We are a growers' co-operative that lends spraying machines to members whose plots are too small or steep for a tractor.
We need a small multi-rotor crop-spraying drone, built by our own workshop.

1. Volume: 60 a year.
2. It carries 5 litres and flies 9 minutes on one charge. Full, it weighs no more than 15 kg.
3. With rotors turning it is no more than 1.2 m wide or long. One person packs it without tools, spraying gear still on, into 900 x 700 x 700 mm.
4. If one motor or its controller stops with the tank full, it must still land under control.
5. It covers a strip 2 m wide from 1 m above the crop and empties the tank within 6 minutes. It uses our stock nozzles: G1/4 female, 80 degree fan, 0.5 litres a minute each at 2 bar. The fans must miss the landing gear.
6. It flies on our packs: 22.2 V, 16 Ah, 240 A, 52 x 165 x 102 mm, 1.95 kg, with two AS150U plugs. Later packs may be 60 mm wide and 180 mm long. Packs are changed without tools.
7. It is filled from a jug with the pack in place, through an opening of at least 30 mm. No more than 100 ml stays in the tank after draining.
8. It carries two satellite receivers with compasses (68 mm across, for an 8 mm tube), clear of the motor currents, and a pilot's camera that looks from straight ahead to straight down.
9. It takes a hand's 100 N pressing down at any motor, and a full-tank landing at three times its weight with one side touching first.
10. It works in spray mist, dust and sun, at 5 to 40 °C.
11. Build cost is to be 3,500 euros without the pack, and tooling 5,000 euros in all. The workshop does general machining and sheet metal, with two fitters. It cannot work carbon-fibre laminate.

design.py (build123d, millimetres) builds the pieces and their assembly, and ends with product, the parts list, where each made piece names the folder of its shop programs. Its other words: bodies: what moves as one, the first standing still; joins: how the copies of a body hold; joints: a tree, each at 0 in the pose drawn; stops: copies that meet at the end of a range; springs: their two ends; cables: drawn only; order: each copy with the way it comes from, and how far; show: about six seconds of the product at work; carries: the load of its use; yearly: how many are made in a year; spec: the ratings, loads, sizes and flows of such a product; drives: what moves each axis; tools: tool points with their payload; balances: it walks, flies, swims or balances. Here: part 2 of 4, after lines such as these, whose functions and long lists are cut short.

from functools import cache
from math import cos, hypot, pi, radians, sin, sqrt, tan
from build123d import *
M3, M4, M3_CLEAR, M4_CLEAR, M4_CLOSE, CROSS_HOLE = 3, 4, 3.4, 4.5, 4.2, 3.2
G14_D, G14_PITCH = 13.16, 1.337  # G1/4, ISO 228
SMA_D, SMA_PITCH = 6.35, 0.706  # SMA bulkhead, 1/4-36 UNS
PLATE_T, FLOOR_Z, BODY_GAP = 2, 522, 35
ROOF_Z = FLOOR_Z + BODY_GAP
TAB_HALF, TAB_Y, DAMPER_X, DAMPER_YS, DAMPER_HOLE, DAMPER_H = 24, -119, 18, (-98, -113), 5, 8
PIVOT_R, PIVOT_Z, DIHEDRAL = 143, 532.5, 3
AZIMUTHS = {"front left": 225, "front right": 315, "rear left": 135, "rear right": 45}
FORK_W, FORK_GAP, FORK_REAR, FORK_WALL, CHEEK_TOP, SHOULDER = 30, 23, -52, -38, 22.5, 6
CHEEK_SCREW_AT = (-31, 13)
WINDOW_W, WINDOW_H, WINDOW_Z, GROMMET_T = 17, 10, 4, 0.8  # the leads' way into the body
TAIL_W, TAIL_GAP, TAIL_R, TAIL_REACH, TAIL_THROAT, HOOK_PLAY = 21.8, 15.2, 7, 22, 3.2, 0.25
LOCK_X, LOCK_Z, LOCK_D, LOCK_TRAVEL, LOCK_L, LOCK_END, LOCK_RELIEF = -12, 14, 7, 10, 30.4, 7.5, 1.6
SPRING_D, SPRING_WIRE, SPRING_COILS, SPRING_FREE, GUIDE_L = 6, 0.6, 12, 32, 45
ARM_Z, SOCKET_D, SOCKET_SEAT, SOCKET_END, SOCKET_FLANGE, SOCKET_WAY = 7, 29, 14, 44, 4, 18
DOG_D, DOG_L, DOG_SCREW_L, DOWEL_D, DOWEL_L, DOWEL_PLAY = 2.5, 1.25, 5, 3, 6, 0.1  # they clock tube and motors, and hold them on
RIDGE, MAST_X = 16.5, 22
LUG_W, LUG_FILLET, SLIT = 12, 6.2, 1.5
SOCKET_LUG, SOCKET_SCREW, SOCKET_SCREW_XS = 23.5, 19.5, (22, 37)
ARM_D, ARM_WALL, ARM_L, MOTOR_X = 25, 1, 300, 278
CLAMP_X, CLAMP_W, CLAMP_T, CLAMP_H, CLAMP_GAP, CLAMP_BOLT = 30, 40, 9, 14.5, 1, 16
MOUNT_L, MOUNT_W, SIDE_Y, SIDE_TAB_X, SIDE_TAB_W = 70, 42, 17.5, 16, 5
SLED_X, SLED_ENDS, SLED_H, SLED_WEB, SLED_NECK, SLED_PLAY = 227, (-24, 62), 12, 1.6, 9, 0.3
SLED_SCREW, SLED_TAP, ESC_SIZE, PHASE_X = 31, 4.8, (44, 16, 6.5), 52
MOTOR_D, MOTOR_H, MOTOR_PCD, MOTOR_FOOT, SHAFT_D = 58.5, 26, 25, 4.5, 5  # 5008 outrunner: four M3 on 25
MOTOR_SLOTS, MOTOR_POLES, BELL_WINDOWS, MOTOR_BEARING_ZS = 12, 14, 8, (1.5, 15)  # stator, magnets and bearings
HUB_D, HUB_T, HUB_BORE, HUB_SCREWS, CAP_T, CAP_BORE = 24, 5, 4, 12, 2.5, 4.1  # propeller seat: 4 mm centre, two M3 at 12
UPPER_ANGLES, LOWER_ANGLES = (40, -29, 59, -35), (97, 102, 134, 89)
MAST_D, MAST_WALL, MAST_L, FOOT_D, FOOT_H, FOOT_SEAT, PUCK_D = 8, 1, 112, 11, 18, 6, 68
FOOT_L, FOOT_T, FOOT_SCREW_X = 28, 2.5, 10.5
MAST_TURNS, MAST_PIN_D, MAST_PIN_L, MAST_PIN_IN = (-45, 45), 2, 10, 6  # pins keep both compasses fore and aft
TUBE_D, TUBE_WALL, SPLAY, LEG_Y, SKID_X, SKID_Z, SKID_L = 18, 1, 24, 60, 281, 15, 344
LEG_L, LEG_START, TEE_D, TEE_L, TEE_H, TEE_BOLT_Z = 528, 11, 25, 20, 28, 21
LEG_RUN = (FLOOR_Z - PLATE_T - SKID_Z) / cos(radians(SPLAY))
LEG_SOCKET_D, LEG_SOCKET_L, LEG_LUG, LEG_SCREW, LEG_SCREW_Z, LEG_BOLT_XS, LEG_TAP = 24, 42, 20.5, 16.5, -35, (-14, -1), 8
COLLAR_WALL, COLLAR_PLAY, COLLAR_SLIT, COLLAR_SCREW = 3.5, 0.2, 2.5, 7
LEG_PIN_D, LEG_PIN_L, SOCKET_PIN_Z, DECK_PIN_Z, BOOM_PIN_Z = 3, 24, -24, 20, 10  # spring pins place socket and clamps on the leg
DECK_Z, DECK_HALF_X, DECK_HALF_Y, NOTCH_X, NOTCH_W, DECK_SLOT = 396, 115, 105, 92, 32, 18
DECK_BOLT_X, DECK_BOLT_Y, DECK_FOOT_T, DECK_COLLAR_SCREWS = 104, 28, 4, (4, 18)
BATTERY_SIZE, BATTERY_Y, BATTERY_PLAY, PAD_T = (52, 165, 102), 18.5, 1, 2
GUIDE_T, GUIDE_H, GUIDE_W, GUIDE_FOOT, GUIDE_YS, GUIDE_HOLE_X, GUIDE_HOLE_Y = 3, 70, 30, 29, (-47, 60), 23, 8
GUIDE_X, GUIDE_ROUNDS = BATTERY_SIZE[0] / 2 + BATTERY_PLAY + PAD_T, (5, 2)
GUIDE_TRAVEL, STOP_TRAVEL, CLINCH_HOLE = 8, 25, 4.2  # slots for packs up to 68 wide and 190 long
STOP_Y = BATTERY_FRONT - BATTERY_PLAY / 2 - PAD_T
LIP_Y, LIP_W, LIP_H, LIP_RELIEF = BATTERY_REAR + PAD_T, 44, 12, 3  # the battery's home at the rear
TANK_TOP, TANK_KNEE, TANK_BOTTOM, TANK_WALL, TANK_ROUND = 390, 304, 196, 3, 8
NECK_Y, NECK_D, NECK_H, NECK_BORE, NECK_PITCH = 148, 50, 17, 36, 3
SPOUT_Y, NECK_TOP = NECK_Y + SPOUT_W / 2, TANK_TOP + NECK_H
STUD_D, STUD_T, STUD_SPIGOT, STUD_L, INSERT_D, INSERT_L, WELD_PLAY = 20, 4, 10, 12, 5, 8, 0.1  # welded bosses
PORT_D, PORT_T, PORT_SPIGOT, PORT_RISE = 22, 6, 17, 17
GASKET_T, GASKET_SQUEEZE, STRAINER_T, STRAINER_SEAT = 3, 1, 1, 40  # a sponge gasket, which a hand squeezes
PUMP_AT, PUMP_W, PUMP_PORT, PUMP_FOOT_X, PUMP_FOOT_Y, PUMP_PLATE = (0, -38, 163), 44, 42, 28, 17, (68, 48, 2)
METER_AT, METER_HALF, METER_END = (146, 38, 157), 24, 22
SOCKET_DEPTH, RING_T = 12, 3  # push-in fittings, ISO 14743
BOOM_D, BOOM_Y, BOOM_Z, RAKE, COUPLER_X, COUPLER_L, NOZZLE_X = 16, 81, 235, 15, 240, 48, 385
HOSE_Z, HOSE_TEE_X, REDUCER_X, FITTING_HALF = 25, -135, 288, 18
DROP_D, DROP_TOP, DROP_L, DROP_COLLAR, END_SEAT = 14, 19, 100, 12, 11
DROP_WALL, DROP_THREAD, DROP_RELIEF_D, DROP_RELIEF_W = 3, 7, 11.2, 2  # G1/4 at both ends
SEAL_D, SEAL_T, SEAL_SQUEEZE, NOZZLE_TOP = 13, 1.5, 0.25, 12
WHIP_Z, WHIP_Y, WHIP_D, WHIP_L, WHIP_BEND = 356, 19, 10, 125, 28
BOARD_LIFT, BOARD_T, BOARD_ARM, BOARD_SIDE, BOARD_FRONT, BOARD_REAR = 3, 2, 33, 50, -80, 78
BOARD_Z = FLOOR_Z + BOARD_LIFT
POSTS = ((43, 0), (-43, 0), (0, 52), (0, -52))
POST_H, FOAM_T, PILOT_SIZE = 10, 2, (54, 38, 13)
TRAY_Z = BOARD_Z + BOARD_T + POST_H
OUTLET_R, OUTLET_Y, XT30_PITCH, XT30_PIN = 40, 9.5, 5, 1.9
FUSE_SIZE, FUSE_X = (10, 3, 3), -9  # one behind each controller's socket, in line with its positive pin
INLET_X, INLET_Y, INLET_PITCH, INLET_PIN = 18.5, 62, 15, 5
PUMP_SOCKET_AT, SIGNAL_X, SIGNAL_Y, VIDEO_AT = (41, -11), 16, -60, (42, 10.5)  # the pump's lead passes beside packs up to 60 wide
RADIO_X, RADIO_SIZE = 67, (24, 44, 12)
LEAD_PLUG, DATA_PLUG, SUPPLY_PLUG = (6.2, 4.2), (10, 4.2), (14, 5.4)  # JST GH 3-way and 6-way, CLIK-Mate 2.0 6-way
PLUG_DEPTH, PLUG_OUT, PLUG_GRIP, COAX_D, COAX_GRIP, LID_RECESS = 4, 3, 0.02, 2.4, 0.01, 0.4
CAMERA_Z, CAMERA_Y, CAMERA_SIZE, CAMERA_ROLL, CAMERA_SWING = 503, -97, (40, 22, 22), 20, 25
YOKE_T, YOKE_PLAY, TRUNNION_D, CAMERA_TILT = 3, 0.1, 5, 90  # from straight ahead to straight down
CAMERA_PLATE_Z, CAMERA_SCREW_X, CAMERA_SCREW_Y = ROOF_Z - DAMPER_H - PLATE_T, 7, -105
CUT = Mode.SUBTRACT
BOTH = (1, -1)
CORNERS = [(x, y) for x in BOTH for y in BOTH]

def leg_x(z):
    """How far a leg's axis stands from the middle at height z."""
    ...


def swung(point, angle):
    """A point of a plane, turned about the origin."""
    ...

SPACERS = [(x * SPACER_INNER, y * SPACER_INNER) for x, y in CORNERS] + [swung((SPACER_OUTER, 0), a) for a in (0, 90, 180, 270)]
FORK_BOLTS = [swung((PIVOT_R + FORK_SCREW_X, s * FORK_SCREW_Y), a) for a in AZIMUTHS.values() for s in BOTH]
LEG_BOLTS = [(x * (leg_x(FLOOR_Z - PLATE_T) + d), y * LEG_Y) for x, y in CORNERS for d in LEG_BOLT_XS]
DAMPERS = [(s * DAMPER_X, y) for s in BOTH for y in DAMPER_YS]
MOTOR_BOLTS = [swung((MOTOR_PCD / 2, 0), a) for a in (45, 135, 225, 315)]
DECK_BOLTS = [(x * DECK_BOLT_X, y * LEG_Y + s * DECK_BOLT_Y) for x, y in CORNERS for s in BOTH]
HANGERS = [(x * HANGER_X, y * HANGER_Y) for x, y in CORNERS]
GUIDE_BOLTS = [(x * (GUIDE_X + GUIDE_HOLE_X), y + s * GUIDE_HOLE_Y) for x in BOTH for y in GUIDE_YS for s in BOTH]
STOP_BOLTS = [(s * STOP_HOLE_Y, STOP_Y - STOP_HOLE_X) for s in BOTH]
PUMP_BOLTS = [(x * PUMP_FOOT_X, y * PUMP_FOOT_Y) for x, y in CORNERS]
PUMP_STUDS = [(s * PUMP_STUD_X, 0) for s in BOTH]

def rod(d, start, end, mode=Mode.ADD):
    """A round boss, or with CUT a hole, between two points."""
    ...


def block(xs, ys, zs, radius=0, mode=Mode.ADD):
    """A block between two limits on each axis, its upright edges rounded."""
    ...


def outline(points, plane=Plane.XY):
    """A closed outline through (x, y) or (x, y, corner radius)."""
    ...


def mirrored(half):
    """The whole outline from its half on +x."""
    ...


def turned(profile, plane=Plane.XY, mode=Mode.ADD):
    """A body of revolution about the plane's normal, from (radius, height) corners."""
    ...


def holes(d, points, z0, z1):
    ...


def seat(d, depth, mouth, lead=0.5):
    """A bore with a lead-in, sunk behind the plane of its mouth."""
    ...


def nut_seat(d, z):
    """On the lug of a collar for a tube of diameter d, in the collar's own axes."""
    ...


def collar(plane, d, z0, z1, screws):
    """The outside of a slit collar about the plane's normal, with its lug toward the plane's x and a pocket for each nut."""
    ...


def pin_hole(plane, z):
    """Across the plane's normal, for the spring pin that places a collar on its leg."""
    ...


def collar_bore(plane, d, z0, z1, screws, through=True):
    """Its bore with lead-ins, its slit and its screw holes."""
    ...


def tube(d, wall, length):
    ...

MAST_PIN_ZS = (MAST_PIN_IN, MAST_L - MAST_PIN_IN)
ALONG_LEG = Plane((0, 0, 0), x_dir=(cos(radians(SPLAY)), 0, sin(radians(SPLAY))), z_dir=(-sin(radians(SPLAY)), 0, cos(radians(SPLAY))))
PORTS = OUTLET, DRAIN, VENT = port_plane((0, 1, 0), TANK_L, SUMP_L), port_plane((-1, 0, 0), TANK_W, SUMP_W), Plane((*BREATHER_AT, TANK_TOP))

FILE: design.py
def make_tank_boss():
    """Spin-welded into the tank's wall; blind, with a brass insert."""
    r, low, floor = (STUD_SPIGOT - WELD_PLAY) / 2, STUD_T - STUD_L, STUD_T - INSERT_L - 1.5
    with BuildPart() as part:
        turned([(0, low), (r - 0.5, low), (r, low + 0.5), (r, 0), (STUD_D / 2, 0), (STUD_D / 2, STUD_T), (INSERT_D / 2, STUD_T), (INSERT_D / 2, floor), (0, floor)])
    return part.part


def make_port_boss():
    r = (PORT_SPIGOT - WELD_PLAY) / 2
    with BuildPart() as part:
        turned([(G14_D / 2, -TANK_WALL), (r - 0.3, -TANK_WALL), (r, 0.3 - TANK_WALL), (r, 0), (PORT_D / 2, 0), (PORT_D / 2, PORT_T), (G14_D / 2, PORT_T)])
    return part.part


def make_strainer():
    r, lip = NECK_BORE / 2 - 0.5, STRAINER_SEAT / 2 - 0.25
    with BuildPart() as part:
        turned([(0, -36), (r - 3, -36), (r, 0), (lip, 0), (lip, STRAINER_T), (r - 1, STRAINER_T), (r - 4, -35), (0, -35)])
        with Locations((0, 0, -35.5)):
            with GridLocations(3, 0, 6, 1):
                Box(1, 18, 2, mode=CUT)
    return part.part


def make_cap_gasket():
    return tube(NECK_D - 0.2, 7.5, GASKET_T)


def make_tank_cap():
    r = NECK_D / 2
    with BuildPart() as part:
        turned([(0, 0), (r, 0), (r, -14), (r + 3, -14), (r + 3, 3, 2), (0, 3)])
        with Locations((0, 0, -6.5)):
            with PolarLocations(r + 3, 18):
                Cylinder(1.2, 13)
    return part.part


# ---- Pump: origin between its ports, z toward the front, y up

PUMP_BACK = PUMP_AT[1]
PUMP_TOP = TANK_BOTTOM - STUD_T - PUMP_PLATE[2] - PUMP_AT[2]
HEAD_BOLTS = [(x * 16.5, y * 16.5) for x, y in CORNERS] + [(0, 17.5)]
UPWARD = Plane((0, 0, PUMP_BACK), x_dir=(1, 0, 0), z_dir=(0, 1, 0))


def make_pump_plate():
    with BuildPart() as part:
        block((-PUMP_PLATE[0] / 2, PUMP_PLATE[0] / 2), (-PUMP_PLATE[1] / 2, PUMP_PLATE[1] / 2), (0, PUMP_PLATE[2]), 5)
        holes(M4_CLEAR, PUMP_STUDS, 0, PUMP_PLATE[2])
        holes(5.4, PUMP_BOLTS, 0, PUMP_PLATE[2])
    return part.part


def make_pump_housing():
    h = PUMP_W / 2
    with BuildPart() as part:
        block((-h, h), (-h, h), (-36, -14), 7)
        turned([(0, -90), (18, -90, 3), (18, -36), (0, -36)])
        block((-8, 8), (10, PUMP_TOP - 3), (-60, -16))
        extrude(outline([(x * 33, y * 24, 5) for x, y in ((1, 1), (-1, 1), (-1, -1), (1, -1))], UPWARD.offset(PUMP_TOP)), 4, dir=(0, -1, 0))
        block((15, 46), (-10, 10), (-46, -30), 3)
        turned([(0, -14), (15, -14), (15, -32), (2.05, -32), (2.05, -39), (16.5, -39), (16.5, -85), (2.05, -85), (2.05, -88.5), (0, -88.5)], mode=CUT)
        with Locations(UPWARD):
            holes(M4_CLEAR, PUMP_BOLTS, PUMP_TOP - 4, PUMP_TOP)
            holes(9, PUMP_STUDS, PUMP_TOP - 4, PUMP_TOP)
        holes(M3, HEAD_BOLTS, -22, -14)
    return part.part


def make_pump_magnets():
    with BuildPart() as part:
        turned([(12.5, -74), (16.5, -74), (16.5, -44), (12.5, -44)])
    return part.part


def make_pump_rotor():
    """Armature, commutator and the wobble cam that works the diaphragm."""
    with BuildPart() as part:
        turned([(0, -88), (2, -88), (2, -84.8), (4, -84.8), (4, -78), (9, -77), (12, -72), (12, -46), (9, -41), (4, -39.2), (2, -39.2), (2, -28), (8, -28), (8, -22), (0, -22)])
        with Locations(Pos(0, 0, -21) * Rot(0, 4, 0)):
            Cylinder(11, 4)
    return part.part


def make_pump_diaphragm():
    h = PUMP_W / 2
    with BuildPart() as part:
        block((-h, h), (-h, h), (-14.2, -11.8), 7)  # squeezed to 2 by the head
        holes(M3, HEAD_BOLTS, -15, -11)
        with PolarLocations(8, 3):
            rod(6, (0, 0, -18.2), (0, 0, -14))
    return part.part


def make_pump_head():
    h = PUMP_W / 2
    with BuildPart() as part:
        block((-h, h), (-h, h), (-12, -6), 7)
        block((-20, 20), (-13, 13), (-6, 14), 4)
        block((-17, 17), (-12, 10), (14, 34), 3)
        for s in BOTH:
            nut = [(0, 15), (6.5, 15), (6.5, 27), (8.5, 27), (8.5, 31), (7.5, 32), (8.5, 33), (8.5, 37), (7.5, 38), (8.5, 39), (8.5, PUMP_PORT), (0, PUMP_PORT)]
            turned(nut, Plane((0, 0, 0), z_dir=(s, 0, 0)))
            seat(12, SOCKET_DEPTH, Plane((s * PUMP_PORT, 0, 0), z_dir=(s, 0, 0)))
            rod(8, (s * 3, 0, 0), (s * PUMP_PORT, 0, 0), CUT)
            rod(7, (s * 8, 0, -12), (s * 8, 0, 0), CUT)
        holes(28, [(0, 0)], -12, -8)
        holes(M3, HEAD_BOLTS, -12, -6)
        holes(M3, [(0, 0)], 24, 34)
    return part.part


def make_pump_valve():
    with BuildPart() as part:
        turned([(3.2, 0), (4, 0), (4, 3), (2.6, 9), (2, 9), (3.2, 3)])
    return part.part


# ---- Fittings and hoses

def push_in(d, mouth, length):
    """The body of one push-in port for hose of diameter d."""
    turned([(0, 0), (d / 2 + 3, 0, 1), (d / 2 + 3, -SOCKET_DEPTH + 2), (d / 2 + 1.5, -SOCKET_DEPTH - 1), (d / 2 + 1.5, -length), (0, -length)], mouth)


def push_in_bore(d, mouth, length):
    turned([(0, 0), (d / 2 + 1.2, 0), (d / 2 + 1.2, -4), (d / 2, -4), (d / 2, -SOCKET_DEPTH), (d / 2 - 1.5, -SOCKET_DEPTH), (d / 2 - 1.5, -length), (0, -length)], mouth, CUT)


def fitting(*ports):
    """A fitting whose ports (hose, way, length) meet at the origin."""
    with BuildPart() as part:
        if len(ports) > 2 or Vector(ports[0][1]).dot(Vector(ports[1][1])) == 0:
            Sphere(max(p[0] for p in ports) / 2 + 1.8)
        for feature in (push_in, push_in_bore):
            for d, way, length in ports:
                feature(d, Plane(Vector(way) * length, z_dir=way), length + (1 if feature is push_in_bore else 0))
    return part.part


def release_ring(d):
    with BuildPart() as part:
        turned([(d / 2, -4), (d / 2 + 1.2, -4), (d / 2 + 1.2, 0), (d / 2 + 3.5, 0), (d / 2 + 3.5, RING_T, 1), (d / 2, RING_T)])
    return part.part


def make_stud_fitting():
    """G1/4 male to 12 mm hose."""
    mouth = Plane.XY.offset(METER_END)
    with BuildPart() as part:
        push_in(12, mouth, METER_END)
        with BuildSketch():
            RegularPolygon(8.5, 6, major_radius=False)
        extrude(amount=7)
        rod(G14_D, (0, 0, -8), (0, 0, 0))
        push_in_bore(12, mouth, METER_END + 8)
    return part.part


DRAIN_STEM, DRAIN_MOUTH = 10, 24


def make_drain_elbow():
    mouth = Plane((DRAIN_MOUTH, 0, DRAIN_STEM), z_dir=(1, 0, 0))
    with BuildPart() as part:
        turned([(0, -8), (G14_D / 2, -8), (G14_D / 2, 0), (8.5, 0), (8.5, DRAIN_STEM + 8, 3), (0, DRAIN_STEM + 8)])
        push_in(12, mouth, DRAIN_MOUTH)
        push_in_bore(12, mouth, DRAIN_MOUTH)
        holes(8, [(0, 0)], -8, DRAIN_STEM)
    return part.part


def make_drain_plug():
    with BuildPart() as part:
        turned([(0, -SOCKET_DEPTH), (6, -SOCKET_DEPTH), (6, RING_T + 1), (7, RING_T + 1), (7, RING_T + 4, 1), (0, RING_T + 4)])
    return part.part


def make_breather():
    """G1/4; air passes both ways through the windows under its hood, and its valve shuts against slop."""
    with BuildPart() as part:
        with BuildSketch():
            RegularPolygon(8.5, 6, major_radius=False)
        extrude(amount=4)
        turned([(0, -8), (G14_D / 2, -8), (G14_D / 2, 6), (8.5, 6), (8.5, 10, 2), (0, 10)])
        holes(8, [(0, 0)], -8, 7)
        for way in ((8, 0), (0, 8)):
            rod(1.6, (*way, 5), (-way[0], -way[1], 5), CUT)
    return part.part


def make_flow_meter():
    with BuildPart() as part:
        rod(19, (0, -METER_HALF, 0), (0, METER_HALF, 0))
        turned([(0, -10), (17, -10, 2), (17, 9), (16, 9.5), (17, 10), (17, 15, 2), (9, 15), (9, 16.5), (0, 16.5)], Plane((-4, 0, 0)))
        with Locations((-4, 0, 8)):
            with PolarLocations(17, 4, 45):
                Cylinder(3, 10)
        rod(8, (0, -METER_HALF, 0), (0, METER_HALF, 0), CUT)
        holes(22, [(-4, 0)], -5, 5)
        for s in BOTH:
            rod(G14_D, (0, s * METER_HALF, 0), (0, s * (METER_HALF - 9), 0), CUT)
    return part.part


def hose(d, bore, start, end, leads, *toward):
    """From one port's mouth to another's, pushed home at both ends; no bend is tighter than 35, where 12 mm hose would kink."""
    a, b = start.offset(RING_T + 3).origin, end.offset(RING_T + 3).origin
    with BuildPart() as part:
        with BuildLine() as way:
            Line(start.offset(-SOCKET_DEPTH).origin, a)
            Bezier(a, a + start.z_dir * leads[0], *toward, b + end.z_dir * leads[1], b)
            Line(b, end.offset(-SOCKET_DEPTH).origin)
        with BuildSketch(start.offset(-SOCKET_DEPTH)):
            Circle(d / 2)
            Circle(bore / 2, mode=CUT)
        sweep(path=way.wire())
    return part.part


def mouth(place, way, length):
    """The plane of a port that opens along way, in the product's frame."""
    return Plane(place * Plane(Vector(way) * length, z_dir=way).location)


BOOM = Pos(0, BOOM_Y, BOOM_Z) * Rot(-RAKE, 0, 0)
PUMP = Pos(PUMP_AT) * Rot(90, 0, 0)
HOSE_TEE = BOOM * Pos(HOSE_TEE_X, 0, HOSE_Z) * Rot(RAKE + 18, 0, 0)
PUMP_REDUCER = Plane((-101, -13, 194), z_dir=(27, -23, -22)).location
TANK_MOUTH = OUTLET.offset(PORT_T + METER_END)
METER_MOUTHS = [mouth(Pos(METER_AT), (0, s, 0), METER_HALF + METER_END) for s in BOTH]
PUMP_MOUTHS = [mouth(PUMP, (s, 0, 0), PUMP_PORT) for s in BOTH]
REDUCER_MOUTHS = [mouth(PUMP_REDUCER, (0, 0, s), FITTING_HALF) for s in BOTH]
TEE_WAYS = ((1, 0, 0), (-1, 0, 0), (0, -1, 0))
TEE_HALF, ELBOW_HALF = 21, 21
TEE_MOUTHS = [mouth(HOSE_TEE, way, TEE_HALF) for way in TEE_WAYS]


def make_tank_hose():
    return hose(12, 8, TANK_MOUTH, METER_MOUTHS[0], (56, 60), (64, 186, 157))


def make_meter_hose():
    return hose(12, 8, METER_MOUTHS[1], PUMP_MOUTHS[0], (47, 36), (83, -74, 163))


def make_pump_hose():
    return hose(12, 8, PUMP_MOUTHS[1], REDUCER_MOUTHS[0], (20, 11))


def make_riser_hose():
    return hose(10, 7, REDUCER_MOUTHS[1], TEE_MOUTHS[2], (30, 30))


BOOM_HOSE_END = REDUCER_X - FITTING_HALF + SOCKET_DEPTH
NOZZLE_HOSE_START = REDUCER_X + FITTING_HALF - SOCKET_DEPTH


def boom_hose(side):
    return tube(10, 1.5, BOOM_HOSE_END - side * HOSE_TEE_X - TEE_HALF + SOCKET_DEPTH)


def make_nozzle_hose():
    return tube(8, 1.25, NOZZLE_X - ELBOW_HALF + SOCKET_DEPTH - NOZZLE_HOSE_START)


# ---- Boom and nozzles

BOOM_GAP = 2
BOOM_L, OUTRIGGER_L = 2 * (COUPLER_X - BOOM_GAP), NOZZLE_X - END_SEAT - COUPLER_X - BOOM_GAP
LEG_COLLAR = Plane((0, 0, 0), x_dir=(0, -1, 0), z_dir=ALONG_LEG.z_dir)
BOOM_COLLAR = Plane((0, BOOM_Y - LEG_Y, 0), x_dir=(0, 1, 0), z_dir=(1, 0, 0))
SLEEVE = Plane((0, 0, 0), x_dir=(0, 0, -1), z_dir=(1, 0, 0))
COUPLER_SCREWS = (-13, 13)
SEAL_DEPTH = DROP_THREAD + SEAL_T - SEAL_SQUEEZE
END_SOCKET, END_SCREW = Plane((0, 0, 0), x_dir=(0, 0, -1), z_dir=(-1, 0, 0)), 27


def make_boom_tube():
    return tube(BOOM_D, TUBE_WALL, BOOM_L)


def make_outrigger():
    return tube(BOOM_D, TUBE_WALL, OUTRIGGER_L)


def make_drop_tube():
    """G1/4 at both ends; each end face presses on a flat seal."""
    r, bore, crest, root, z = DROP_D / 2, DROP_D / 2 - DROP_WALL, G14_D / 2, DROP_RELIEF_D / 2, DROP_THREAD
    end = [(bore, 0), (crest - 0.8, 0), (crest, 0.8), (crest, z), (root, z), (root, z + DROP_RELIEF_W), (r, z + DROP_RELIEF_W)]
    with BuildPart() as part:
        turned([*end, *[(x, DROP_L - y) for x, y in reversed(end)]])
    return part.part


def make_tube_seal():
    return tube(SEAL_D, (SEAL_D - DROP_D) / 2 + DROP_WALL, SEAL_T)


@cache
def make_right_boom_clamp():
    with BuildPart() as part:
        for feature in (collar, collar_bore):
            feature(LEG_COLLAR, TUBE_D, -16, 16, (0,))
            feature(BOOM_COLLAR, BOOM_D, -14, 14, (0,))
        pin_hole(LEG_COLLAR, BOOM_PIN_Z)
    return part.part


def make_left_boom_clamp():
    with BuildPart() as part:
        add(make_right_boom_clamp())
        mirror(about=Plane.YZ, mode=Mode.REPLACE)
    return part.part


def make_boom_coupler():
    """Takes the outrigger off for transport; its eye carries the hose."""
    half = COUPLER_L / 2
    with BuildPart() as part:
        collar(SLEEVE, BOOM_D, -half, half, COUPLER_SCREWS)
        extrude(outline(mirrored([(6, 8), (8, HOSE_Z + 8, 7)]), Plane.YZ), 3, both=True)
        rod(10.4, (-3, 0, HOSE_Z), (3, 0, HOSE_Z), CUT)
        collar_bore(SLEEVE, BOOM_D, -half, half, COUPLER_SCREWS)
        turned([(6, -BOOM_GAP), (9, -BOOM_GAP), (9, BOOM_GAP), (6, BOOM_GAP)], SLEEVE)
        block((-half, half), (-COLLAR_SLIT / 2, COLLAR_SLIT / 2), (-BOOM_D, 0), mode=CUT)
    return part.part


def make_nozzle_clamp():
    with BuildPart() as part:
        collar(END_SOCKET, BOOM_D, 3, 37, (END_SCREW,))
        collar(Plane.XY, DROP_D, -15, DROP_COLLAR, (0,))
        collar_bore(END_SOCKET, BOOM_D, END_SEAT, 37, (END_SCREW,), through=False)
        collar_bore(Plane.XY, DROP_D, -15, DROP_COLLAR, (0,))
    return part.part


def make_nozzle_elbow():
    """8 mm hose to G1/4, on which it swivels; origin on the hose's axis."""
    side = Plane((-ELBOW_HALF, 0, 0), z_dir=(-1, 0, 0))
    with BuildPart() as part:
        turned([(0, DROP_COLLAR - HOSE_Z), (9.5, DROP_COLLAR - HOSE_Z), (9.5, 7, 4), (0, 7)])
        push_in(8, side, ELBOW_HALF)
        seat(8, SOCKET_DEPTH, side)
        rod(5.5, (-ELBOW_HALF, 0, 0), (0, 0, 0), CUT)
        seat(G14_D, SEAL_DEPTH, Plane((0, 0, DROP_COLLAR - HOSE_Z), z_dir=(0, 0, -1)))
        holes(8, [(0, 0)], DROP_COLLAR - HOSE_Z, 3)
    return part.part


VALVE_SIDE = Plane((0, 0, -9), z_dir=(-1, 0, 0))  # anti-drip disc and screen


def make_nozzle_body():
    """It screws onto the drop tube. The liquid lifts the anti-drip disc off the inner spout and passes down through the screen."""
    with BuildPart() as part:
        turned([(0, NOZZLE_TOP), (9.5, NOZZLE_TOP, 1), (9.5, -2), (10.5, -3), (10.5, -22), (9, -22), (9, -36), (0, -36)])
        turned([(0, 0), (9, 0), (9, 14), (13, 14), (13, 28, 1.5), (8, 28), (8, 40, 1.5), (0, 40)], VALVE_SIDE)
        with Locations(VALVE_SIDE.offset(20.5)):
            with PolarLocations(13, 8):
                Cylinder(1.8, 12)
        seat(G14_D, SEAL_DEPTH, Plane.XY.offset(NOZZLE_TOP))
        holes(5, [(0, 0)], -9, NOZZLE_TOP)
        turned([(0, -2), (2, -2), (2, 17), (3.2, 17), (3.2, 6), (7.5, 6), (7.5, 18.5), (10, 18.5), (10, 19.5), (7.5, 19.5), (7.5, 25), (0, 25)], VALVE_SIDE, CUT)
        rod(4, (-8, 0, -14.5), (0, 0, -21), CUT)
        holes(12, [(0, 0)], -36, -19)
    return part.part


def make_drip_valve():
    with BuildPart() as part:
        turned([(0, 18.5), (10, 18.5), (10, 19.5), (3, 19.5), (3, 25), (0, 25)], VALVE_SIDE)
    return part.part


def make_nozzle_screen():
    with BuildPart() as part:
        turned([(0, -23), (4.5, -23), (4.5, -36), (7.5, -36), (7.5, -37), (3.8, -37), (3.8, -23.7), (0, -23.7)])
        with Locations((0, 0, -29.5)):
            with PolarLocations(4.2, 6):
                Box(2, 1.2, 10, mode=CUT)
    return part.part


def make_spray_tip():
    with BuildPart() as part:
        turned([(3, -37), (7.5, -37), (7.5, -40), (5, -40), (5, -53, 2), (0.6, -53), (0.6, -50), (3, -47)])
        extrude(outline(mirrored([(0, -51), (1.2, -53.5)]), Plane.YZ), 6, both=True, mode=CUT)
    return part.part


def make_nozzle_cap():
    with BuildPart() as part:
        turned([(9, -25), (14, -25, 1.5), (14.5, -38, 12), (9, -51, 2), (5, -51), (5, -40), (7.5, -40), (7.5, -36), (9, -36)])
        with Locations((0, 0, -32)):
            with PolarLocations(14, 6):
                Cylinder(2, 12)
    return part.part


# ---- Radio and camera

def make_antenna_clamp():
    with BuildPart() as part:
        collar(Plane.XY, TUBE_D, -8, 8, (0,))
        extrude(outline([(8, -7.5), (WHIP_Y + 7.5, -7.5, 7), (WHIP_Y + 7.5, 7.5, 7), (8, 7.5)], Plane.YZ), 6, both=True)
        collar_bore(Plane.XY, TUBE_D, -8, 8, (0,))
        seat(WHIP_D + 0.4, 9, Plane((6, WHIP_Y, 0), z_dir=(1, 0, 0)))
        rod(SMA_D + 0.45, (-6, WHIP_Y, 0), (0, WHIP_Y, 0), CUT)
    return part.part


def make_whip_antenna():
    r = WHIP_D / 2
    with BuildPart() as part:
        turned([(0, -16), (2, -16), (2, -11), (SMA_D / 2, -11), (SMA_D / 2, -3), (r, -3), (r, 6.5), (r + 1, 6.5), (r + 1, 12), (0, 12)], Plane.YZ)
        with Locations((12, 0, 0)):
            Sphere(r + 1.6)
        turned([(0, 0), (r + 1.2, 0), (r - 0.3, WHIP_L, 3.5), (0, WHIP_L)], Plane((12, 0, 0), z_dir=(cos(radians(WHIP_BEND)), 0, sin(radians(WHIP_BEND)))))
    return part.part


def make_antenna_nut():
    with BuildPart() as part:
        with BuildSketch():
            RegularPolygon(4, 6, major_radius=False)
            Circle(SMA_D / 2, mode=CUT)
        extrude(amount=3)
    return part.part


def make_damper():
    r, t = DAMPER_HOLE / 2, PLATE_T
    end = [(r, 0), (r, t), (r + 1.7, t), (r + 1.2, t + 1.2), (1.5, t + 1.2)]
    with BuildPart() as part:
        turned([(r + 1.5, DAMPER_H), *[(x, DAMPER_H + z) for x, z in end], *[(x, -z) for x, z in reversed(end)], (r + 1.5, 0), (r + 3.2, DAMPER_H / 2, 3)])
    return part.part


def make_camera_plate():
    with BuildPart() as part:
        block((-TAB_HALF, TAB_HALF), (TAB_Y, -92), (0, PLATE_T), 4)
        holes(DAMPER_HOLE, DAMPERS, 0, PLATE_T)
        holes(M3_CLEAR, [(s * CAMERA_SCREW_X, CAMERA_SCREW_Y) for s in BOTH], 0, PLATE_T)
    return part.part


def make_camera_bracket():
    """Origin on the swivel's axis at the yoke's back; the yoke's corners stop on its underside."""
    width, _, height = CAMERA_SIZE
    low, top = swung((width / 2 - 4, height / 2 - 4), CAMERA_SWING)[1] + 4, CAMERA_PLATE_Z - CAMERA_Z
    with BuildPart() as part:
        block((-13, 13), (-13, 6), (low + 5, top), 3)
        block((-13, 13), (-YOKE_T, 6), (low, top), 1)
        extrude(outline(mirrored([(9, -9, 8), (9, low + 1)]), Plane.XZ.offset(-YOKE_PLAY)), 6 - YOKE_PLAY, dir=(0, 1, 0))
        rod(6 - YOKE_PLAY, (0, 1, 0), (0, 0.5 - YOKE_T, 0))
        holes(M3, [(s * CAMERA_SCREW_X, CAMERA_SCREW_Y - CAMERA_Y) for s in BOTH], top - 8, top)
    return part.part


TILT_Y = -YOKE_T - YOKE_PLAY - CAMERA_SIZE[1] / 2


def make_camera_yoke():
    """It levels the horizon; the camera tilts between its arms and stops on its back at both ends."""
    width, depth, height = CAMERA_SIZE
    with BuildPart() as part:
        with BuildSketch(Plane.XZ):
            RectangleRounded(width, height, 4)
        extrude(amount=YOKE_T + depth - 2)
        block((YOKE_T - width / 2, width / 2 - YOKE_T), (-YOKE_T - depth, -YOKE_T), (-height, height), mode=CUT)
        rod(6, (0, 0, 0), (0, -YOKE_T, 0), CUT)
        rod(TRUNNION_D, (-width, TILT_Y, 0), (width, TILT_Y, 0), CUT)
    return part.part


def make_camera():
    """Origin on the tilt axis, looking toward -y."""
    x, y, z = (size / 2 for size in CAMERA_SIZE)
    with BuildPart() as part:
        extrude(outline([(-y, -z, 2), (y, -z, z), (y, z, 1), (-y, z, 2)], Plane.YZ), x - YOKE_T - YOKE_PLAY, both=True)
        rod(TRUNNION_D - YOKE_PLAY, (-x, 0, 0), (x, 0, 0))
        turned([(0, 0), (8, 0), (8, 4, 1), (6, 4), (5, 2), (0, 3)], Plane.XZ.offset(y))
    return part.part


# ---- Electronics

def board_outline():
    return mirrored([(BOARD_ARM, BOARD_FRONT, 3), (BOARD_ARM, -BOARD_ARM, 2), (BOARD_SIDE, -BOARD_ARM, 3), (BOARD_SIDE, BOARD_ARM, 3), (BOARD_ARM, BOARD_ARM, 2), (BOARD_ARM, BOARD_REAR, 3)])


def make_distribution_board():
    with BuildPart() as part:
        extrude(outline(board_outline()), BOARD_T, dir=(0, 0, 1))
        holes(CROSS_HOLE, POSTS, 0, BOARD_T)
        holes(INLET_PIN, [(s * INLET_X + pole * INLET_PITCH / 2, INLET_Y) for s, pole in CORNERS], 0, BOARD_T)
        holes(XT30_PIN, [swung((OUTLET_R, s * OUTLET_Y + pole * XT30_PITCH / 2), a) for a in AZIMUTHS.values() for s, pole in CORNERS], 0, BOARD_T)
    return part.part


def make_board_spacer():
    return tube(6, 1.4, BOARD_LIFT)


def make_board_post():
    with BuildPart() as part:
        with BuildSketch():
            RegularPolygon(2.75, 6, major_radius=False)
            Circle(M3 / 2, mode=CUT)
        extrude(amount=POST_H)
    return part.part


def make_tray():
    x, y = PILOT_SIZE[0] / 2, PILOT_SIZE[1] / 2
    quarter = [(POSTS[0][0] + 6, 6, 4), (x, 6, 4), (x, y, 4), (6, y, 4), (6, POSTS[2][1] + 6, 4)]
    with BuildPart() as part:
        extrude(outline(mirrored([*[(p[0], -p[1], p[2]) for p in reversed(quarter)], *quarter])), PLATE_T, dir=(0, 0, 1))
        holes(M3_CLEAR, POSTS, 0, PLATE_T)
    return part.part


def make_damping_pad():
    with BuildPart() as part:
        block((-24, 24), (-16, 16), (0, FOAM_T), 3)
    return part.part


def plug_section(size, grip=0):
    """The latch's rib along one side keys it."""
    w, h = size[0] / 2 + grip, size[1] / 2 + grip
    return mirrored([(w, -h), (w, h - 1), (w - 1.5, h - 1), (w - 1.5, h)])


def lead_plug(size):
    """Origin in its socket's mouth, the lead toward +z."""
    with BuildPart() as part:
        extrude(outline(plug_section(size, PLUG_GRIP), Plane.XY.offset(-PLUG_DEPTH)), PLUG_DEPTH + PLUG_OUT, dir=(0, 0, 1))
    return part.part


def make_coax_plug():
    r = (COAX_D + COAX_GRIP) / 2
    with BuildPart() as part:
        turned([(0, -PLUG_DEPTH), (r, -PLUG_DEPTH), (r, 0), (2, 0), (2, PLUG_OUT), (0, PLUG_OUT)])
    return part.part


def in_wall(size, way, aside, z):
    """The mouth of a socket in the wall of a case that faces way."""
    x, y = way
    return Plane((x * size[0] / 2 if x else aside, y * size[1] / 2 if y else aside, z), x_dir=(-y, x, 0), z_dir=(x, y, 0))


def in_lid(y):
    return Plane((0, y, RADIO_SIZE[2] - LID_RECESS), x_dir=(0, 1, 0), z_dir=(0, 0, 1))


QUADRANTS = [[round(v) for v in swung((sqrt(2), 0), a)] for a in AZIMUTHS.values()]
ROTOR_SOCKETS = [in_wall(PILOT_SIZE, (x, 0), y * 12, z) for x, y in QUADRANTS for z in (8.6, 3.4)]
SWITCH_SOCKET = in_wall(PILOT_SIZE, (0, -1), 0, 6)
SUPPLY_SOCKETS = [in_wall(PILOT_SIZE, (0, -1), s * SIGNAL_X, 6.5) for s in BOTH]
LINK_SOCKETS = [in_wall(PILOT_SIZE, (s, 0), 0, 6) for s in BOTH]
MAST_SOCKETS = [in_wall(PILOT_SIZE, (0, 1), s * 14, 8) for s in (-1, 1)]
RADIO_SOCKET, CAMERA_SOCKET, VIDEO_SOCKET = in_lid(0), in_lid(-13), in_lid(VIDEO_AT[1])
COAX_SOCKETS = [in_wall(RADIO_SIZE, (s, 0), -10, 6) for s in BOTH]


def cased(size, *sockets):
    """A cased unit that stands on z = 0, with a shallow recess in its lid; each socket is (plug, mouths)."""
    x, y, z = size
    with BuildPart() as part:
        block((-x / 2, x / 2), (-y / 2, y / 2), (0, z), 3)
        chamfer(part.edges().group_by(Axis.Z)[-1], 1)
        block((3 - x / 2, x / 2 - 3), (3 - y / 2, y / 2 - 3), (z - LID_RECESS, z), 1.5, CUT)
        for plug, mouths in sockets:
            for plane in mouths:
                extrude(outline(plug_section(plug), plane), PLUG_DEPTH, dir=-plane.z_dir, mode=CUT)
    return part.part


def make_flight_controller():
    return cased(PILOT_SIZE, (LEAD_PLUG, [*ROTOR_SOCKETS, SWITCH_SOCKET]), (DATA_PLUG, LINK_SOCKETS + MAST_SOCKETS), (SUPPLY_PLUG, SUPPLY_SOCKETS))


def make_receiver():
    with BuildPart() as part:
        add(cased(RADIO_SIZE, (DATA_PLUG, [RADIO_SOCKET])))
        seat(COAX_D, PLUG_DEPTH, COAX_SOCKETS[1], 0.2)
    return part.part


def make_video_transmitter():
    with BuildPart() as part:
        add(cased(RADIO_SIZE, (DATA_PLUG, [RADIO_SOCKET, CAMERA_SOCKET]), (LEAD_PLUG, [VIDEO_SOCKET])))
        seat(COAX_D, PLUG_DEPTH, COAX_SOCKETS[0], 0.2)
        turned([(0, 0), (3.2, 0), (3.2, 22), (4, 22), (4, 33, 2), (0, 33)], Plane((0, 17, 6), z_dir=(1, 0, 0)))
    return part.part

def power_socket(width, height, length):
    """XT pattern, lying on the board with its mouth toward +x; two bevelled corners key it."""
    shell = lambda wall: [(wall - width / 2, wall), (width / 2 - wall - 1.2, wall), (width / 2 - wall, wall + 1.2), (width / 2 - wall, height - wall - 1.2), (width / 2 - wall - 1.2, height - wall), (wall - width / 2, height - wall)]
    with BuildPart() as socket:
        extrude(outline(shell(0), Plane.YZ.offset(-2)), length + 2, dir=(1, 0, 0))
        extrude(outline(shell(0.7), Plane.YZ.offset(length)), length * 0.6, dir=(-1, 0, 0), mode=CUT)
    with BuildPart() as plug:
        extrude(outline(shell(0.68), Plane.YZ.offset(length)), length * 0.6, dir=(-1, 0, 0))
        extrude(outline(shell(0.1), Plane.YZ.offset(length)), length, dir=(1, 0, 0))
    return socket.part, plug.part


XT30, MR30, AS150 = (10.2, 5.2, 10), (12, 5.2, 10), (29, 15, 26)


def make_controller_fuse():
    length, width, height = FUSE_SIZE
    with BuildPart() as part:
        block((-length / 2, length / 2), (0.2 - width / 2, width / 2 - 0.2), (0.2, height - 0.2))
        for s in BOTH:
            block((s * (length / 2 - 2), s * length / 2), (-width / 2, width / 2), (0, height))
    return part.part


def make_pump_socket():
    with BuildPart() as part:
        block((-6.5, 6.5), (-4.5, 4.5), (0, 10))
        block((-5.5, 5.5), (-3.5, 3.5), (3, 10), mode=CUT)
    return part.part


def make_pump_plug():
    with BuildPart() as part:
        block((-5.52, 5.52), (-3.5, 3.5), (3, 10))
        block((-7, 7), (-6, 6), (10, 19), 2)
    return part.part


HEADER_H = {SUPPLY_PLUG: 11, LEAD_PLUG: 7.3}  # with the plug in it


def plugged_header(size):
    """An upright board header with its cable plug."""
    width, depth = size
    with BuildPart() as part:
        block((-width / 2 - 0.6, width / 2 + 0.6), (-depth / 2 - 0.4, depth / 2 + 0.4), (0, HEADER_H[size] - PLUG_OUT))
        extrude(outline(plug_section(size)), HEADER_H[size], dir=(0, 0, 1))
    return part.part


# ---- Standard parts

def hex_socket(across, top, depth):
    with BuildSketch(Plane.XY.offset(top)) as key:
        RegularPolygon(across / 2, 6, major_radius=False)
    extrude(key.sketch, -depth, mode=CUT)


def shank(d, length):
    return [(0, -length), (d * 0.38, -length), (d / 2, d * 0.12 - length), (d / 2, 0)]


@cache
def cap_screw(d, length):
    r = {M3: 2.75, M4: 3.5}[d]
    with BuildPart() as part:
        turned([*shank(d, length), (r, 0), (r, d * 0.9), (r - d * 0.09, d), (0, d)])
        hex_socket({M3: 2.5, M4: 3}[d], d, d * 0.55)
    return part.part


@cache
def button_screw(d, length):
    with BuildPart() as part:
        turned([*shank(d, length), (d * 0.95, 0), (d * 0.95, d * 0.08), (d * 0.8, d * 0.36, d * 0.8), (d * 0.42, d * 0.55), (0, d * 0.55)])
        hex_socket({M3: 2, M4: 2.5}[d], d * 0.55, d * 0.33)
    return part.part


@cache
def nut(d):
    across, height = {M3: (5.5, 2.4), M4: (7, 3.2)}[d]
    with BuildPart() as part:
        with BuildSketch():
            RegularPolygon(across / 2, 6, major_radius=False)
        extrude(amount=height)
        turned([(0, height), (across * 0.47, height), (across * 0.4, d + 1), (0, d + 1)])
        holes(d, [(0, 0)], 0, d + 1)
    return part.part


def make_insert():
    with BuildPart() as part:
        turned([(M4 / 2, 0), (INSERT_D / 2, 0), (INSERT_D / 2, -INSERT_L), (M4 / 2, -INSERT_L)])
    return part.part


def clinch_nut(d):
    shank_d, body_d, height = {M3: (CLINCH_HOLE, 6.3, 1.5), M4: (5.4, 7.9, 2)}[d]
    with BuildPart() as part:
        turned([(d / 2, -0.9), (shank_d / 2, -0.9), (shank_d / 2, 0), (body_d / 2, 0), (body_d / 2, height), (d / 2, height)])
    return part.part


def make_dog_screw():
    """ISO 4028, M4; origin on its top."""
    z = DOG_L - DOG_SCREW_L
    with BuildPart() as part:
        turned([(0, -DOG_SCREW_L), (DOG_D / 2, -DOG_SCREW_L), (DOG_D / 2, z), (M4 / 2 - 0.4, z), (M4 / 2, z + 0.4), (M4 / 2, 0), (0, 0)])
        hex_socket(2, 0, 1.5)
    return part.part


def make_dowel():
    r = DOWEL_D / 2
    with BuildPart() as part:
        turned([(0, 0), (r - 0.3, 0), (r, 0.3), (r, DOWEL_L - 0.3), (r - 0.3, DOWEL_L), (0, DOWEL_L)])
    return part.part


def spring_pin(d, length):
    """ISO 8752, as it sits in its hole; origin in its middle."""
    r, bore, half = d / 2 + 0.01, d * 0.3, length / 2
    with BuildPart() as part:
        turned([(bore, -half), (r - 0.2, -half), (r, 0.5 - half), (r, half - 0.5), (r - 0.2, half), (bore, half)])
        block((0, d), (-0.1, 0.1), (-half, half), mode=CUT)
    return part.part


# ---- Where every copy stands

PLACES = {}


def stand(name, frames, *locals_):
    """Copies of a piece: each of the local places in each of the frames."""
    PLACES.setdefault(name, []).extend(frame * local for frame in frames for local in locals_ or [Location()])


def facing(point, way):
    return Plane(point, z_dir=way).location


def spots(points, z, way=1):
    return [facing((*p, z), (0, 0, way)) for p in points]


def clamp_screws(name, frames, plane, d, screws):
    """The screws and nuts that draw a slit collar shut."""
    stand(name + " screw", frames, *[plane.location * facing((d / 2 + COLLAR_SCREW, -LUG_W / 2, z), (0, -1, 0)) for z in screws])
    stand(name + " nut", frames, *[plane.location * nut_seat(d, z).location for z in screws])


def pin_place(plane, z):
    """The place of a spring pin in a collar."""
    return plane.location * facing((0, 0, z), (0, 1, 0))


HERE, FLIP, ABOUT = [Location()], Rot(180, 0, 0), Rot(0, 0, 180)
HINGES = [Rot(0, 0, a) * Pos(PIVOT_R, 0, PIVOT_Z) for a in AZIMUTHS.values()]
ARMS = [hinge * Rot(0, -DIHEDRAL, 0) for hinge in HINGES]
MOUNTS = [arm * Pos(MOTOR_X, 0, ARM_Z) for arm in ARMS]
SEATS = [mount * side * Pos(0, 0, CLAMP_H + PLATE_T) for mount in MOUNTS for side in (Location(), FLIP)]
ROTORS = [SEATS[2 * k + low] * Rot(0, 0, BOTH[low] * ((UPPER_ANGLES, LOWER_ANGLES)[low][k] - a)) for k, a in enumerate(AZIMUTHS.values()) for low in (0, 1)]
SLEDS = [arm * Pos(SLED_X, 0, ARM_Z) for arm in ARMS]
MASTS = [arm * Pos(MAST_X, 0, ARM_Z + RIDGE) for arm in ARMS[2:]]
MAST_TUBES = [foot * Pos(0, 0, FOOT_SEAT) * Rot(0, 0, a) for foot, a in zip(MASTS, MAST_TURNS)]
SIDES = [Location(), ABOUT]
LEG_SITES = [(side, y * LEG_Y) for side in SIDES for y in BOTH]  # right rear, right front, left front, left rear
LEGS = [side * Pos(SKID_X, y, SKID_Z) * Rot(0, -SPLAY, 0) for side, y in LEG_SITES]
SKIDS = [side * Pos(SKID_X, 0, SKID_Z) * Rot(0, -SPLAY, 0) for side in SIDES]
LEG_TOPS = [leg * Pos(0, 0, LEG_RUN) for leg in LEGS]
DECK_CLAMPS = [side * Pos(leg_x(DECK_Z), y, DECK_Z) for side, y in LEG_SITES]
WHIPS = [Pos(0, LEG_Y, 0) * Pos(s * leg_x(WHIP_Z), 0, WHIP_Z) * Rot(0, 90 - s * (90 + SPLAY), 0) for s in BOTH]
BOOM_CLAMPS = [Pos(s * leg_x(BOOM_Z), LEG_Y, BOOM_Z) for s in BOTH]
BOOM_ENDS = [BOOM * side for side in SIDES]
COUPLERS = [end * Pos(COUPLER_X, 0, 0) for end in BOOM_ENDS]
DROPS = [end * Pos(NOZZLE_X, 0, 0) for end in BOOM_ENDS]
DROP_TUBES = [drop * Pos(0, 0, DROP_TOP - DROP_L) for drop in DROPS]
NOZZLES = [drop * Pos(0, 0, DROP_THREAD - NOZZLE_TOP) for drop in DROP_TUBES]
BOOM_REDUCERS = [end * facing((REDUCER_X, 0, HOSE_Z), (-1, 0, 0)) for end in BOOM_ENDS]
DIAGONALS = [Rot(0, 0, a) for a in AZIMUTHS.values()]
OUTLETS = [d * Pos(OUTLET_R, s * OUTLET_Y, BOARD_Z + BOARD_T) for d in DIAGONALS for s in (-1, 1)]
INLETS = [Pos(s * INLET_X, INLET_Y, BOARD_Z + BOARD_T) * Rot(0, 0, 90) for s in BOTH]
PUMP_SOCKET = Pos(*PUMP_SOCKET_AT, BOARD_Z) * FLIP
SIGNALS = [Pos(s * SIGNAL_X, SIGNAL_Y, BOARD_Z + BOARD_T) for s in BOTH]
VIDEO = Pos(*VIDEO_AT, BOARD_Z + BOARD_T)
PILOT_Z = TRAY_Z + PLATE_T + FOAM_T
PILOT = Pos(0, 0, PILOT_Z)
RADIOS = TRANSMITTER, RECEIVER = [Pos(s * RADIO_X, 0, FLOOR_Z) for s in BOTH]
SWIVEL = Pos(0, CAMERA_Y, CAMERA_Z)
YOKE = SWIVEL * Rot(0, CAMERA_ROLL, 0)
PHASES = [sled * side * Pos(PHASE_X, 0, SLED_WEB / 2) for sled in SLEDS for side in (Location(), FLIP)]
DRAIN_ELBOW = Plane(DRAIN.offset(PORT_T).origin, x_dir=(0, -1, 0), z_dir=DRAIN.z_dir).location
PUMP_PLATE_Z = TANK_BOTTOM - STUD_T - PUMP_PLATE[2]

stand("Bottom plate", [Pos(0, 0, FLOOR_Z - PLATE_T)])
stand("Top plate", [Pos(0, 0, ROOF_Z)])
stand("Spacer", spots(SPACERS, FLOOR_Z))
stand("Spacer screw", spots(SPACERS, FLOOR_Z - PLATE_T, -1) + spots(SPACERS, ROOF_Z + PLATE_T))
stand("Hinge fork", HINGES)
stand("Fork screw", spots(FORK_BOLTS, FLOOR_Z - PLATE_T, -1) + spots(FORK_BOLTS, ROOF_Z + PLATE_T))
stand("Cheek screw", HINGES, *[facing((CHEEK_SCREW_AT[0], s * FORK_W / 2, CHEEK_SCREW_AT[1]), (0, s, 0)) for s in BOTH])
stand("Pivot pin", HINGES, facing((0, FORK_W / 2, 0), (0, 1, 0)))
stand("Pivot washer", HINGES, facing((0, -FORK_W / 2, 0), (0, -1, 0)))
stand("Pivot screw", HINGES, facing((0, -FORK_W / 2 - 0.5, 0), (0, -1, 0)))
stand("Lead roller", HINGES, Rot(90, 0, 0))
stand("Lock bolt", HINGES, Pos(LOCK_X, 0, LOCK_Z) * Rot(90, 0, 0))
stand("Lock knob", HINGES, *[facing((LOCK_X, s * LOCK_L / 2, LOCK_Z), (0, s, 0)) for s in BOTH])
stand("Lock spring", HINGES, facing((FORK_WALL, 0, LOCK_Z), (1, 0, 0)))
stand("Spring guide", HINGES, facing((LOCK_X + LOCK_D / 2 - 1 - GUIDE_L, 0, LOCK_Z), (-1, 0, 0)))
stand("Fork grommet", HINGES, Plane.YZ.location * Pos(0, WINDOW_Z, FORK_REAR))
stand("Arm socket", ARMS)
stand("Socket grommet", ARMS, facing((SOCKET_SEAT, 0, ARM_Z), (1, 0, 0)))
stand("Pivot bush", ARMS, *[facing((0, s * TAIL_W / 2, 0), (0, s, 0)) for s in BOTH])
stand("Socket screw", ARMS, *[facing((x, LUG_W / 2, ARM_Z - SOCKET_SCREW), (0, 1, 0)) for x in SOCKET_SCREW_XS])
stand("Dog screw", ARMS, Pos(MAST_X, 0, ARM_Z + RIDGE))
stand("Arm tube", ARMS, Pos(SOCKET_SEAT, 0, ARM_Z) * Plane.YZ.location)
stand("Controller sled", SLEDS, Plane.YZ.location)
stand("Sled screw", SLEDS, facing((SLED_SCREW, ARM_D / 2, 0), (0, 1, 0)))
stand("Speed controller", SLEDS, *[side * Pos(0, 0, SLED_WEB / 2) for side in (Location(), FLIP)])
stand("Clamp half", MOUNTS, *[side * Pos(s * CLAMP_X, 0, 0) * Plane.YZ.location for side in (Location(), FLIP) for s in BOTH])
stand("Mount dowel", MOUNTS, Pos(-CLAMP_X, 0, CLAMP_H - DOWEL_L))
stand("Motor plate", SEATS, Pos(0, 0, -PLATE_T))
stand("Side plate", MOUNTS, *[Pos(0, s * SIDE_Y + PLATE_T / 2, 0) * Rot(90, 0, 0) for s in BOTH])
stand("Mount bolt", SEATS[0::2], *spots([(x * CLAMP_X, y * CLAMP_BOLT) for x, y in CORNERS], 0))
stand("Mount nut", SEATS[1::2], *spots([(x * CLAMP_X, -y * CLAMP_BOLT) for x, y in CORNERS], 0))
stand("Motor screw", SEATS, *spots(MOTOR_BOLTS, -PLATE_T, -1))
STATOR_PARTS, ROTOR_PARTS = ("Motor base", "Motor stator", "Motor winding"), ("Motor bell", "Motor ring", "Motor magnets", "Motor shaft", "Motor clip")
for name in STATOR_PARTS:
    stand(name, SEATS)
stand("Motor bearing", SEATS, *[Pos(0, 0, z) for z in MOTOR_BEARING_ZS])
for name in ROTOR_PARTS:
    stand(name, ROTORS)
stand("Upper propeller", ROTORS[0::2], Pos(0, 0, MOTOR_H))
stand("Lower propeller", ROTORS[1::2], Pos(0, 0, MOTOR_H))
stand("Propeller cap", ROTORS, Pos(0, 0, MOTOR_H + HUB_T))
stand("Propeller screw", ROTORS, *[Pos(s * HUB_SCREWS / 2, 0, MOTOR_H + HUB_T + CAP_T) for s in BOTH])
stand("Mast foot", MASTS)
stand("Foot screw", MASTS, *[Pos(s * FOOT_SCREW_X, 0, FOOT_T) for s in BOTH])
stand("Mast", MAST_TUBES)
stand("Mast pin", MAST_TUBES, *[facing((0, 0, z), (1, 0, 0)) for z in MAST_PIN_ZS])
stand("Satellite antenna", MAST_TUBES, Pos(0, 0, MAST_L))

stand("Leg socket", LEG_TOPS)
stand("Leg socket bolt", spots(LEG_BOLTS, FLOOR_Z))
stand("Leg screw", LEG_TOPS, facing((-LEG_SCREW, -LUG_W / 2, LEG_SCREW_Z), (0, -1, 0)))
stand("Leg socket pin", LEG_TOPS, pin_place(Plane.XY, SOCKET_PIN_Z))
stand("Leg", LEGS, Pos(0, 0, LEG_START))
stand("Skid tee", LEGS)
stand("Skid", SKIDS, Pos(0, SKID_L / 2, 0) * Rot(90, 0, 0))
stand("Buffer", SKIDS, *[facing((0, s * SKID_L / 2, 0), (0, s, 0)) for s in BOTH])
stand("Tee bolt", LEGS, *[facing((TEE_D / 2 + 0.2, 0, z), (1, 0, 0)) for z in (0, TEE_BOLT_Z)])
stand("Tee nut", LEGS, *[facing((-TEE_D / 2 - 0.2, 0, z), (-1, 0, 0)) for z in (0, TEE_BOLT_Z)])
stand("Deck clamp", DECK_CLAMPS)
clamp_screws("Deck clamp", DECK_CLAMPS, ALONG_LEG, TUBE_D, DECK_COLLAR_SCREWS)
stand("Deck clamp pin", DECK_CLAMPS, pin_place(ALONG_LEG, DECK_PIN_Z))
stand("Deck", [Pos(0, 0, DECK_Z - PLATE_T)])
stand("Deck bolt", spots(DECK_BOLTS, DECK_Z + DECK_FOOT_T))
stand("Deck nut", spots(DECK_BOLTS, DECK_Z - PLATE_T, -1))
stand("Battery guide", [Pos(0, y, DECK_Z) * side for y in GUIDE_YS for side in SIDES], Pos(GUIDE_X, 0, 0))
stand("Guide pad", PLACES["Battery guide"], Plane.YZ.offset(-PAD_T).location)
stand("Guide screw", spots(GUIDE_BOLTS, DECK_Z + GUIDE_T))
stand("Guide nut", spots(GUIDE_BOLTS + STOP_BOLTS, DECK_Z - PLATE_T, -1))
stand("Battery stop", [Pos(0, STOP_Y, DECK_Z) * Rot(0, 0, -90)])
stand("Stop screw", spots(STOP_BOLTS, DECK_Z + PLATE_T))
stand("Battery pad", [Pos(0, BATTERY_Y, DECK_Z)])
stand("End pad", [Pos(0, LIP_Y, DECK_Z), Pos(0, STOP_Y, DECK_Z) * Rot(0, 0, 180)], Plane.XZ.location)
stand("Battery", [Pos(0, BATTERY_Y, DECK_Z + PAD_T)])
stand("Battery strap", [Pos(0, y, DECK_Z) for y in GUIDE_YS])

STUDS = spots(HANGERS, TANK_TOP) + spots(PUMP_STUDS, TANK_BOTTOM, -1)
stand("Tank", HERE)
stand("Filler neck", [Pos(0, NECK_Y, TANK_TOP)])
stand("Tank boss", STUDS)
stand("Tank insert", STUDS, Pos(0, 0, STUD_T))
stand("Tank screw", STUDS, Pos(0, 0, STUD_T + PLATE_T))
stand("Port boss", [port.location for port in PORTS])
stand("Breather", [VENT.offset(PORT_T).location])
stand("Strainer", [Pos(0, NECK_Y, NECK_TOP - STRAINER_T)])
stand("Cap gasket", [Pos(0, NECK_Y, NECK_TOP)])
stand("Tank cap", [Pos(0, NECK_Y, NECK_TOP + GASKET_T - GASKET_SQUEEZE)])
stand("Outlet fitting", [OUTLET.offset(PORT_T).location])
stand("Drain elbow", [DRAIN_ELBOW])
DRAIN_END = mouth(DRAIN_ELBOW * Pos(0, 0, DRAIN_STEM), (1, 0, 0), DRAIN_MOUTH)
stand("Drain plug", [DRAIN_END.location])
stand("Pump plate", [Pos(0, 0, PUMP_PLATE_Z)])
stand("Clinch nut", spots(PUMP_BOLTS, PUMP_PLATE_Z + PUMP_PLATE[2]))
stand("Pump screw", spots(PUMP_BOLTS, PUMP_PLATE_Z - 4, -1))
PUMP_PARTS = ("Pump housing", "Pump magnets", "Pump rotor", "Pump diaphragm", "Pump head")
for name in PUMP_PARTS:
    stand(name, [PUMP])
stand("Pump valve", [PUMP], facing((22, 0, 0), (-1, 0, 0)), facing((-13, 0, 0), (-1, 0, 0)))
stand("Pump bolt", [PUMP], *spots(HEAD_BOLTS, -6), Pos(0, 0, 34))
stand("Flow meter", [Pos(METER_AT)])
stand("Meter fitting", [m.offset(-METER_END).location for m in METER_MOUTHS])
stand("Pump reducer", [PUMP_REDUCER])
stand("Hose tee", [HOSE_TEE])
stand("Boom reducer", BOOM_REDUCERS)
stand("Large release ring", [m.location for m in (TANK_MOUTH, DRAIN_END, *METER_MOUTHS, REDUCER_MOUTHS[0])])
stand("Small release ring", [m.location for m in (REDUCER_MOUTHS[1], *TEE_MOUTHS)] + [r * Pos(0, 0, FITTING_HALF) for r in BOOM_REDUCERS])
for name in ("Tank hose", "Meter hose", "Pump hose", "Riser hose"):
    stand(name, HERE)
stand("Right boom hose", BOOM_ENDS[:1], facing((BOOM_HOSE_END, 0, HOSE_Z), (-1, 0, 0)))
stand("Left boom hose", BOOM_ENDS[1:], facing((BOOM_HOSE_END, 0, HOSE_Z), (-1, 0, 0)))
stand("Nozzle hose", BOOM_ENDS, facing((NOZZLE_HOSE_START, 0, HOSE_Z), (1, 0, 0)))

stand("Right boom clamp", BOOM_CLAMPS[:1])
stand("Left boom clamp", BOOM_CLAMPS[1:])
for clamp, s in zip(BOOM_CLAMPS, BOTH):
    on_leg = Plane((0, 0, 0), x_dir=(0, -1, 0), z_dir=(ALONG_LEG.z_dir.X, 0, s * ALONG_LEG.z_dir.Z))
    clamp_screws("Boom leg", [clamp], on_leg, TUBE_D, (0,))
    stand("Boom leg pin", [clamp], pin_place(on_leg, s * BOOM_PIN_Z))
    clamp_screws("Boom clamp", [clamp], BOOM_COLLAR, BOOM_D, (0,))
stand("Boom tube", [BOOM], facing((-BOOM_L / 2, 0, 0), (1, 0, 0)))
stand("Boom coupler", COUPLERS)
clamp_screws("Coupler", COUPLERS, SLEEVE, BOOM_D, COUPLER_SCREWS)
stand("Outrigger", COUPLERS, facing((BOOM_GAP, 0, 0), (1, 0, 0)))
stand("Nozzle clamp", DROPS)
clamp_screws("Outrigger", DROPS, END_SOCKET, BOOM_D, (END_SCREW,))
clamp_screws("Drop tube", DROPS, Plane.XY, DROP_D, (0,))
stand("Drop tube", DROP_TUBES)
stand("Tube seal", DROP_TUBES, Pos(0, 0, DROP_L), FLIP)
stand("Nozzle elbow", DROPS, Pos(0, 0, HOSE_Z))
NOZZLE_PARTS = ("Nozzle body", "Drip valve", "Nozzle screen", "Spray tip", "Nozzle cap")
for name in NOZZLE_PARTS:
    stand(name, NOZZLES)

stand("Antenna clamp", WHIPS)
clamp_screws("Antenna clamp", WHIPS, Plane.XY, TUBE_D, (0,))
stand("Whip antenna", WHIPS, Pos(0, WHIP_Y, 0))
stand("Antenna nut", WHIPS, facing((-6, WHIP_Y, 0), (-1, 0, 0)))
stand("Camera damper", spots(DAMPERS, ROOF_Z - DAMPER_H))
stand("Camera plate", [Pos(0, 0, CAMERA_PLATE_Z)])
stand("Camera screw", spots([(s * CAMERA_SCREW_X, CAMERA_SCREW_Y) for s in BOTH], CAMERA_PLATE_Z + PLATE_T))
stand("Camera bracket", [SWIVEL])
stand("Camera yoke", [YOKE])
stand("Camera", [YOKE * Pos(0, TILT_Y, 0)])
stand("Distribution board", [Pos(0, 0, BOARD_Z)])
stand("Controller fuse", OUTLETS, Pos(FUSE_X, -XT30_PITCH / 2, 0))
stand("Board spacer", spots(POSTS, FLOOR_Z))
stand("Board screw", spots(POSTS, FLOOR_Z - PLATE_T, -1))
stand("Board post", spots(POSTS, BOARD_Z + BOARD_T))
stand("Tray", [Pos(0, 0, TRAY_Z)])
stand("Tray screw", spots(POSTS, TRAY_Z + PLATE_T))
stand("Damping pad", [Pos(0, 0, TRAY_Z + PLATE_T)])
stand("Flight controller", [PILOT])
stand("Receiver", [RECEIVER])
stand("Video transmitter", [TRANSMITTER])
for name, places in (("Controller", OUTLETS), ("Battery", INLETS), ("Pump", [PUMP_SOCKET]), ("Phase", PHASES)):
    stand(name + " socket", places)
    stand(name + " plug", places)
stand("Signal plug", SIGNALS)
stand("Video plug", [VIDEO])
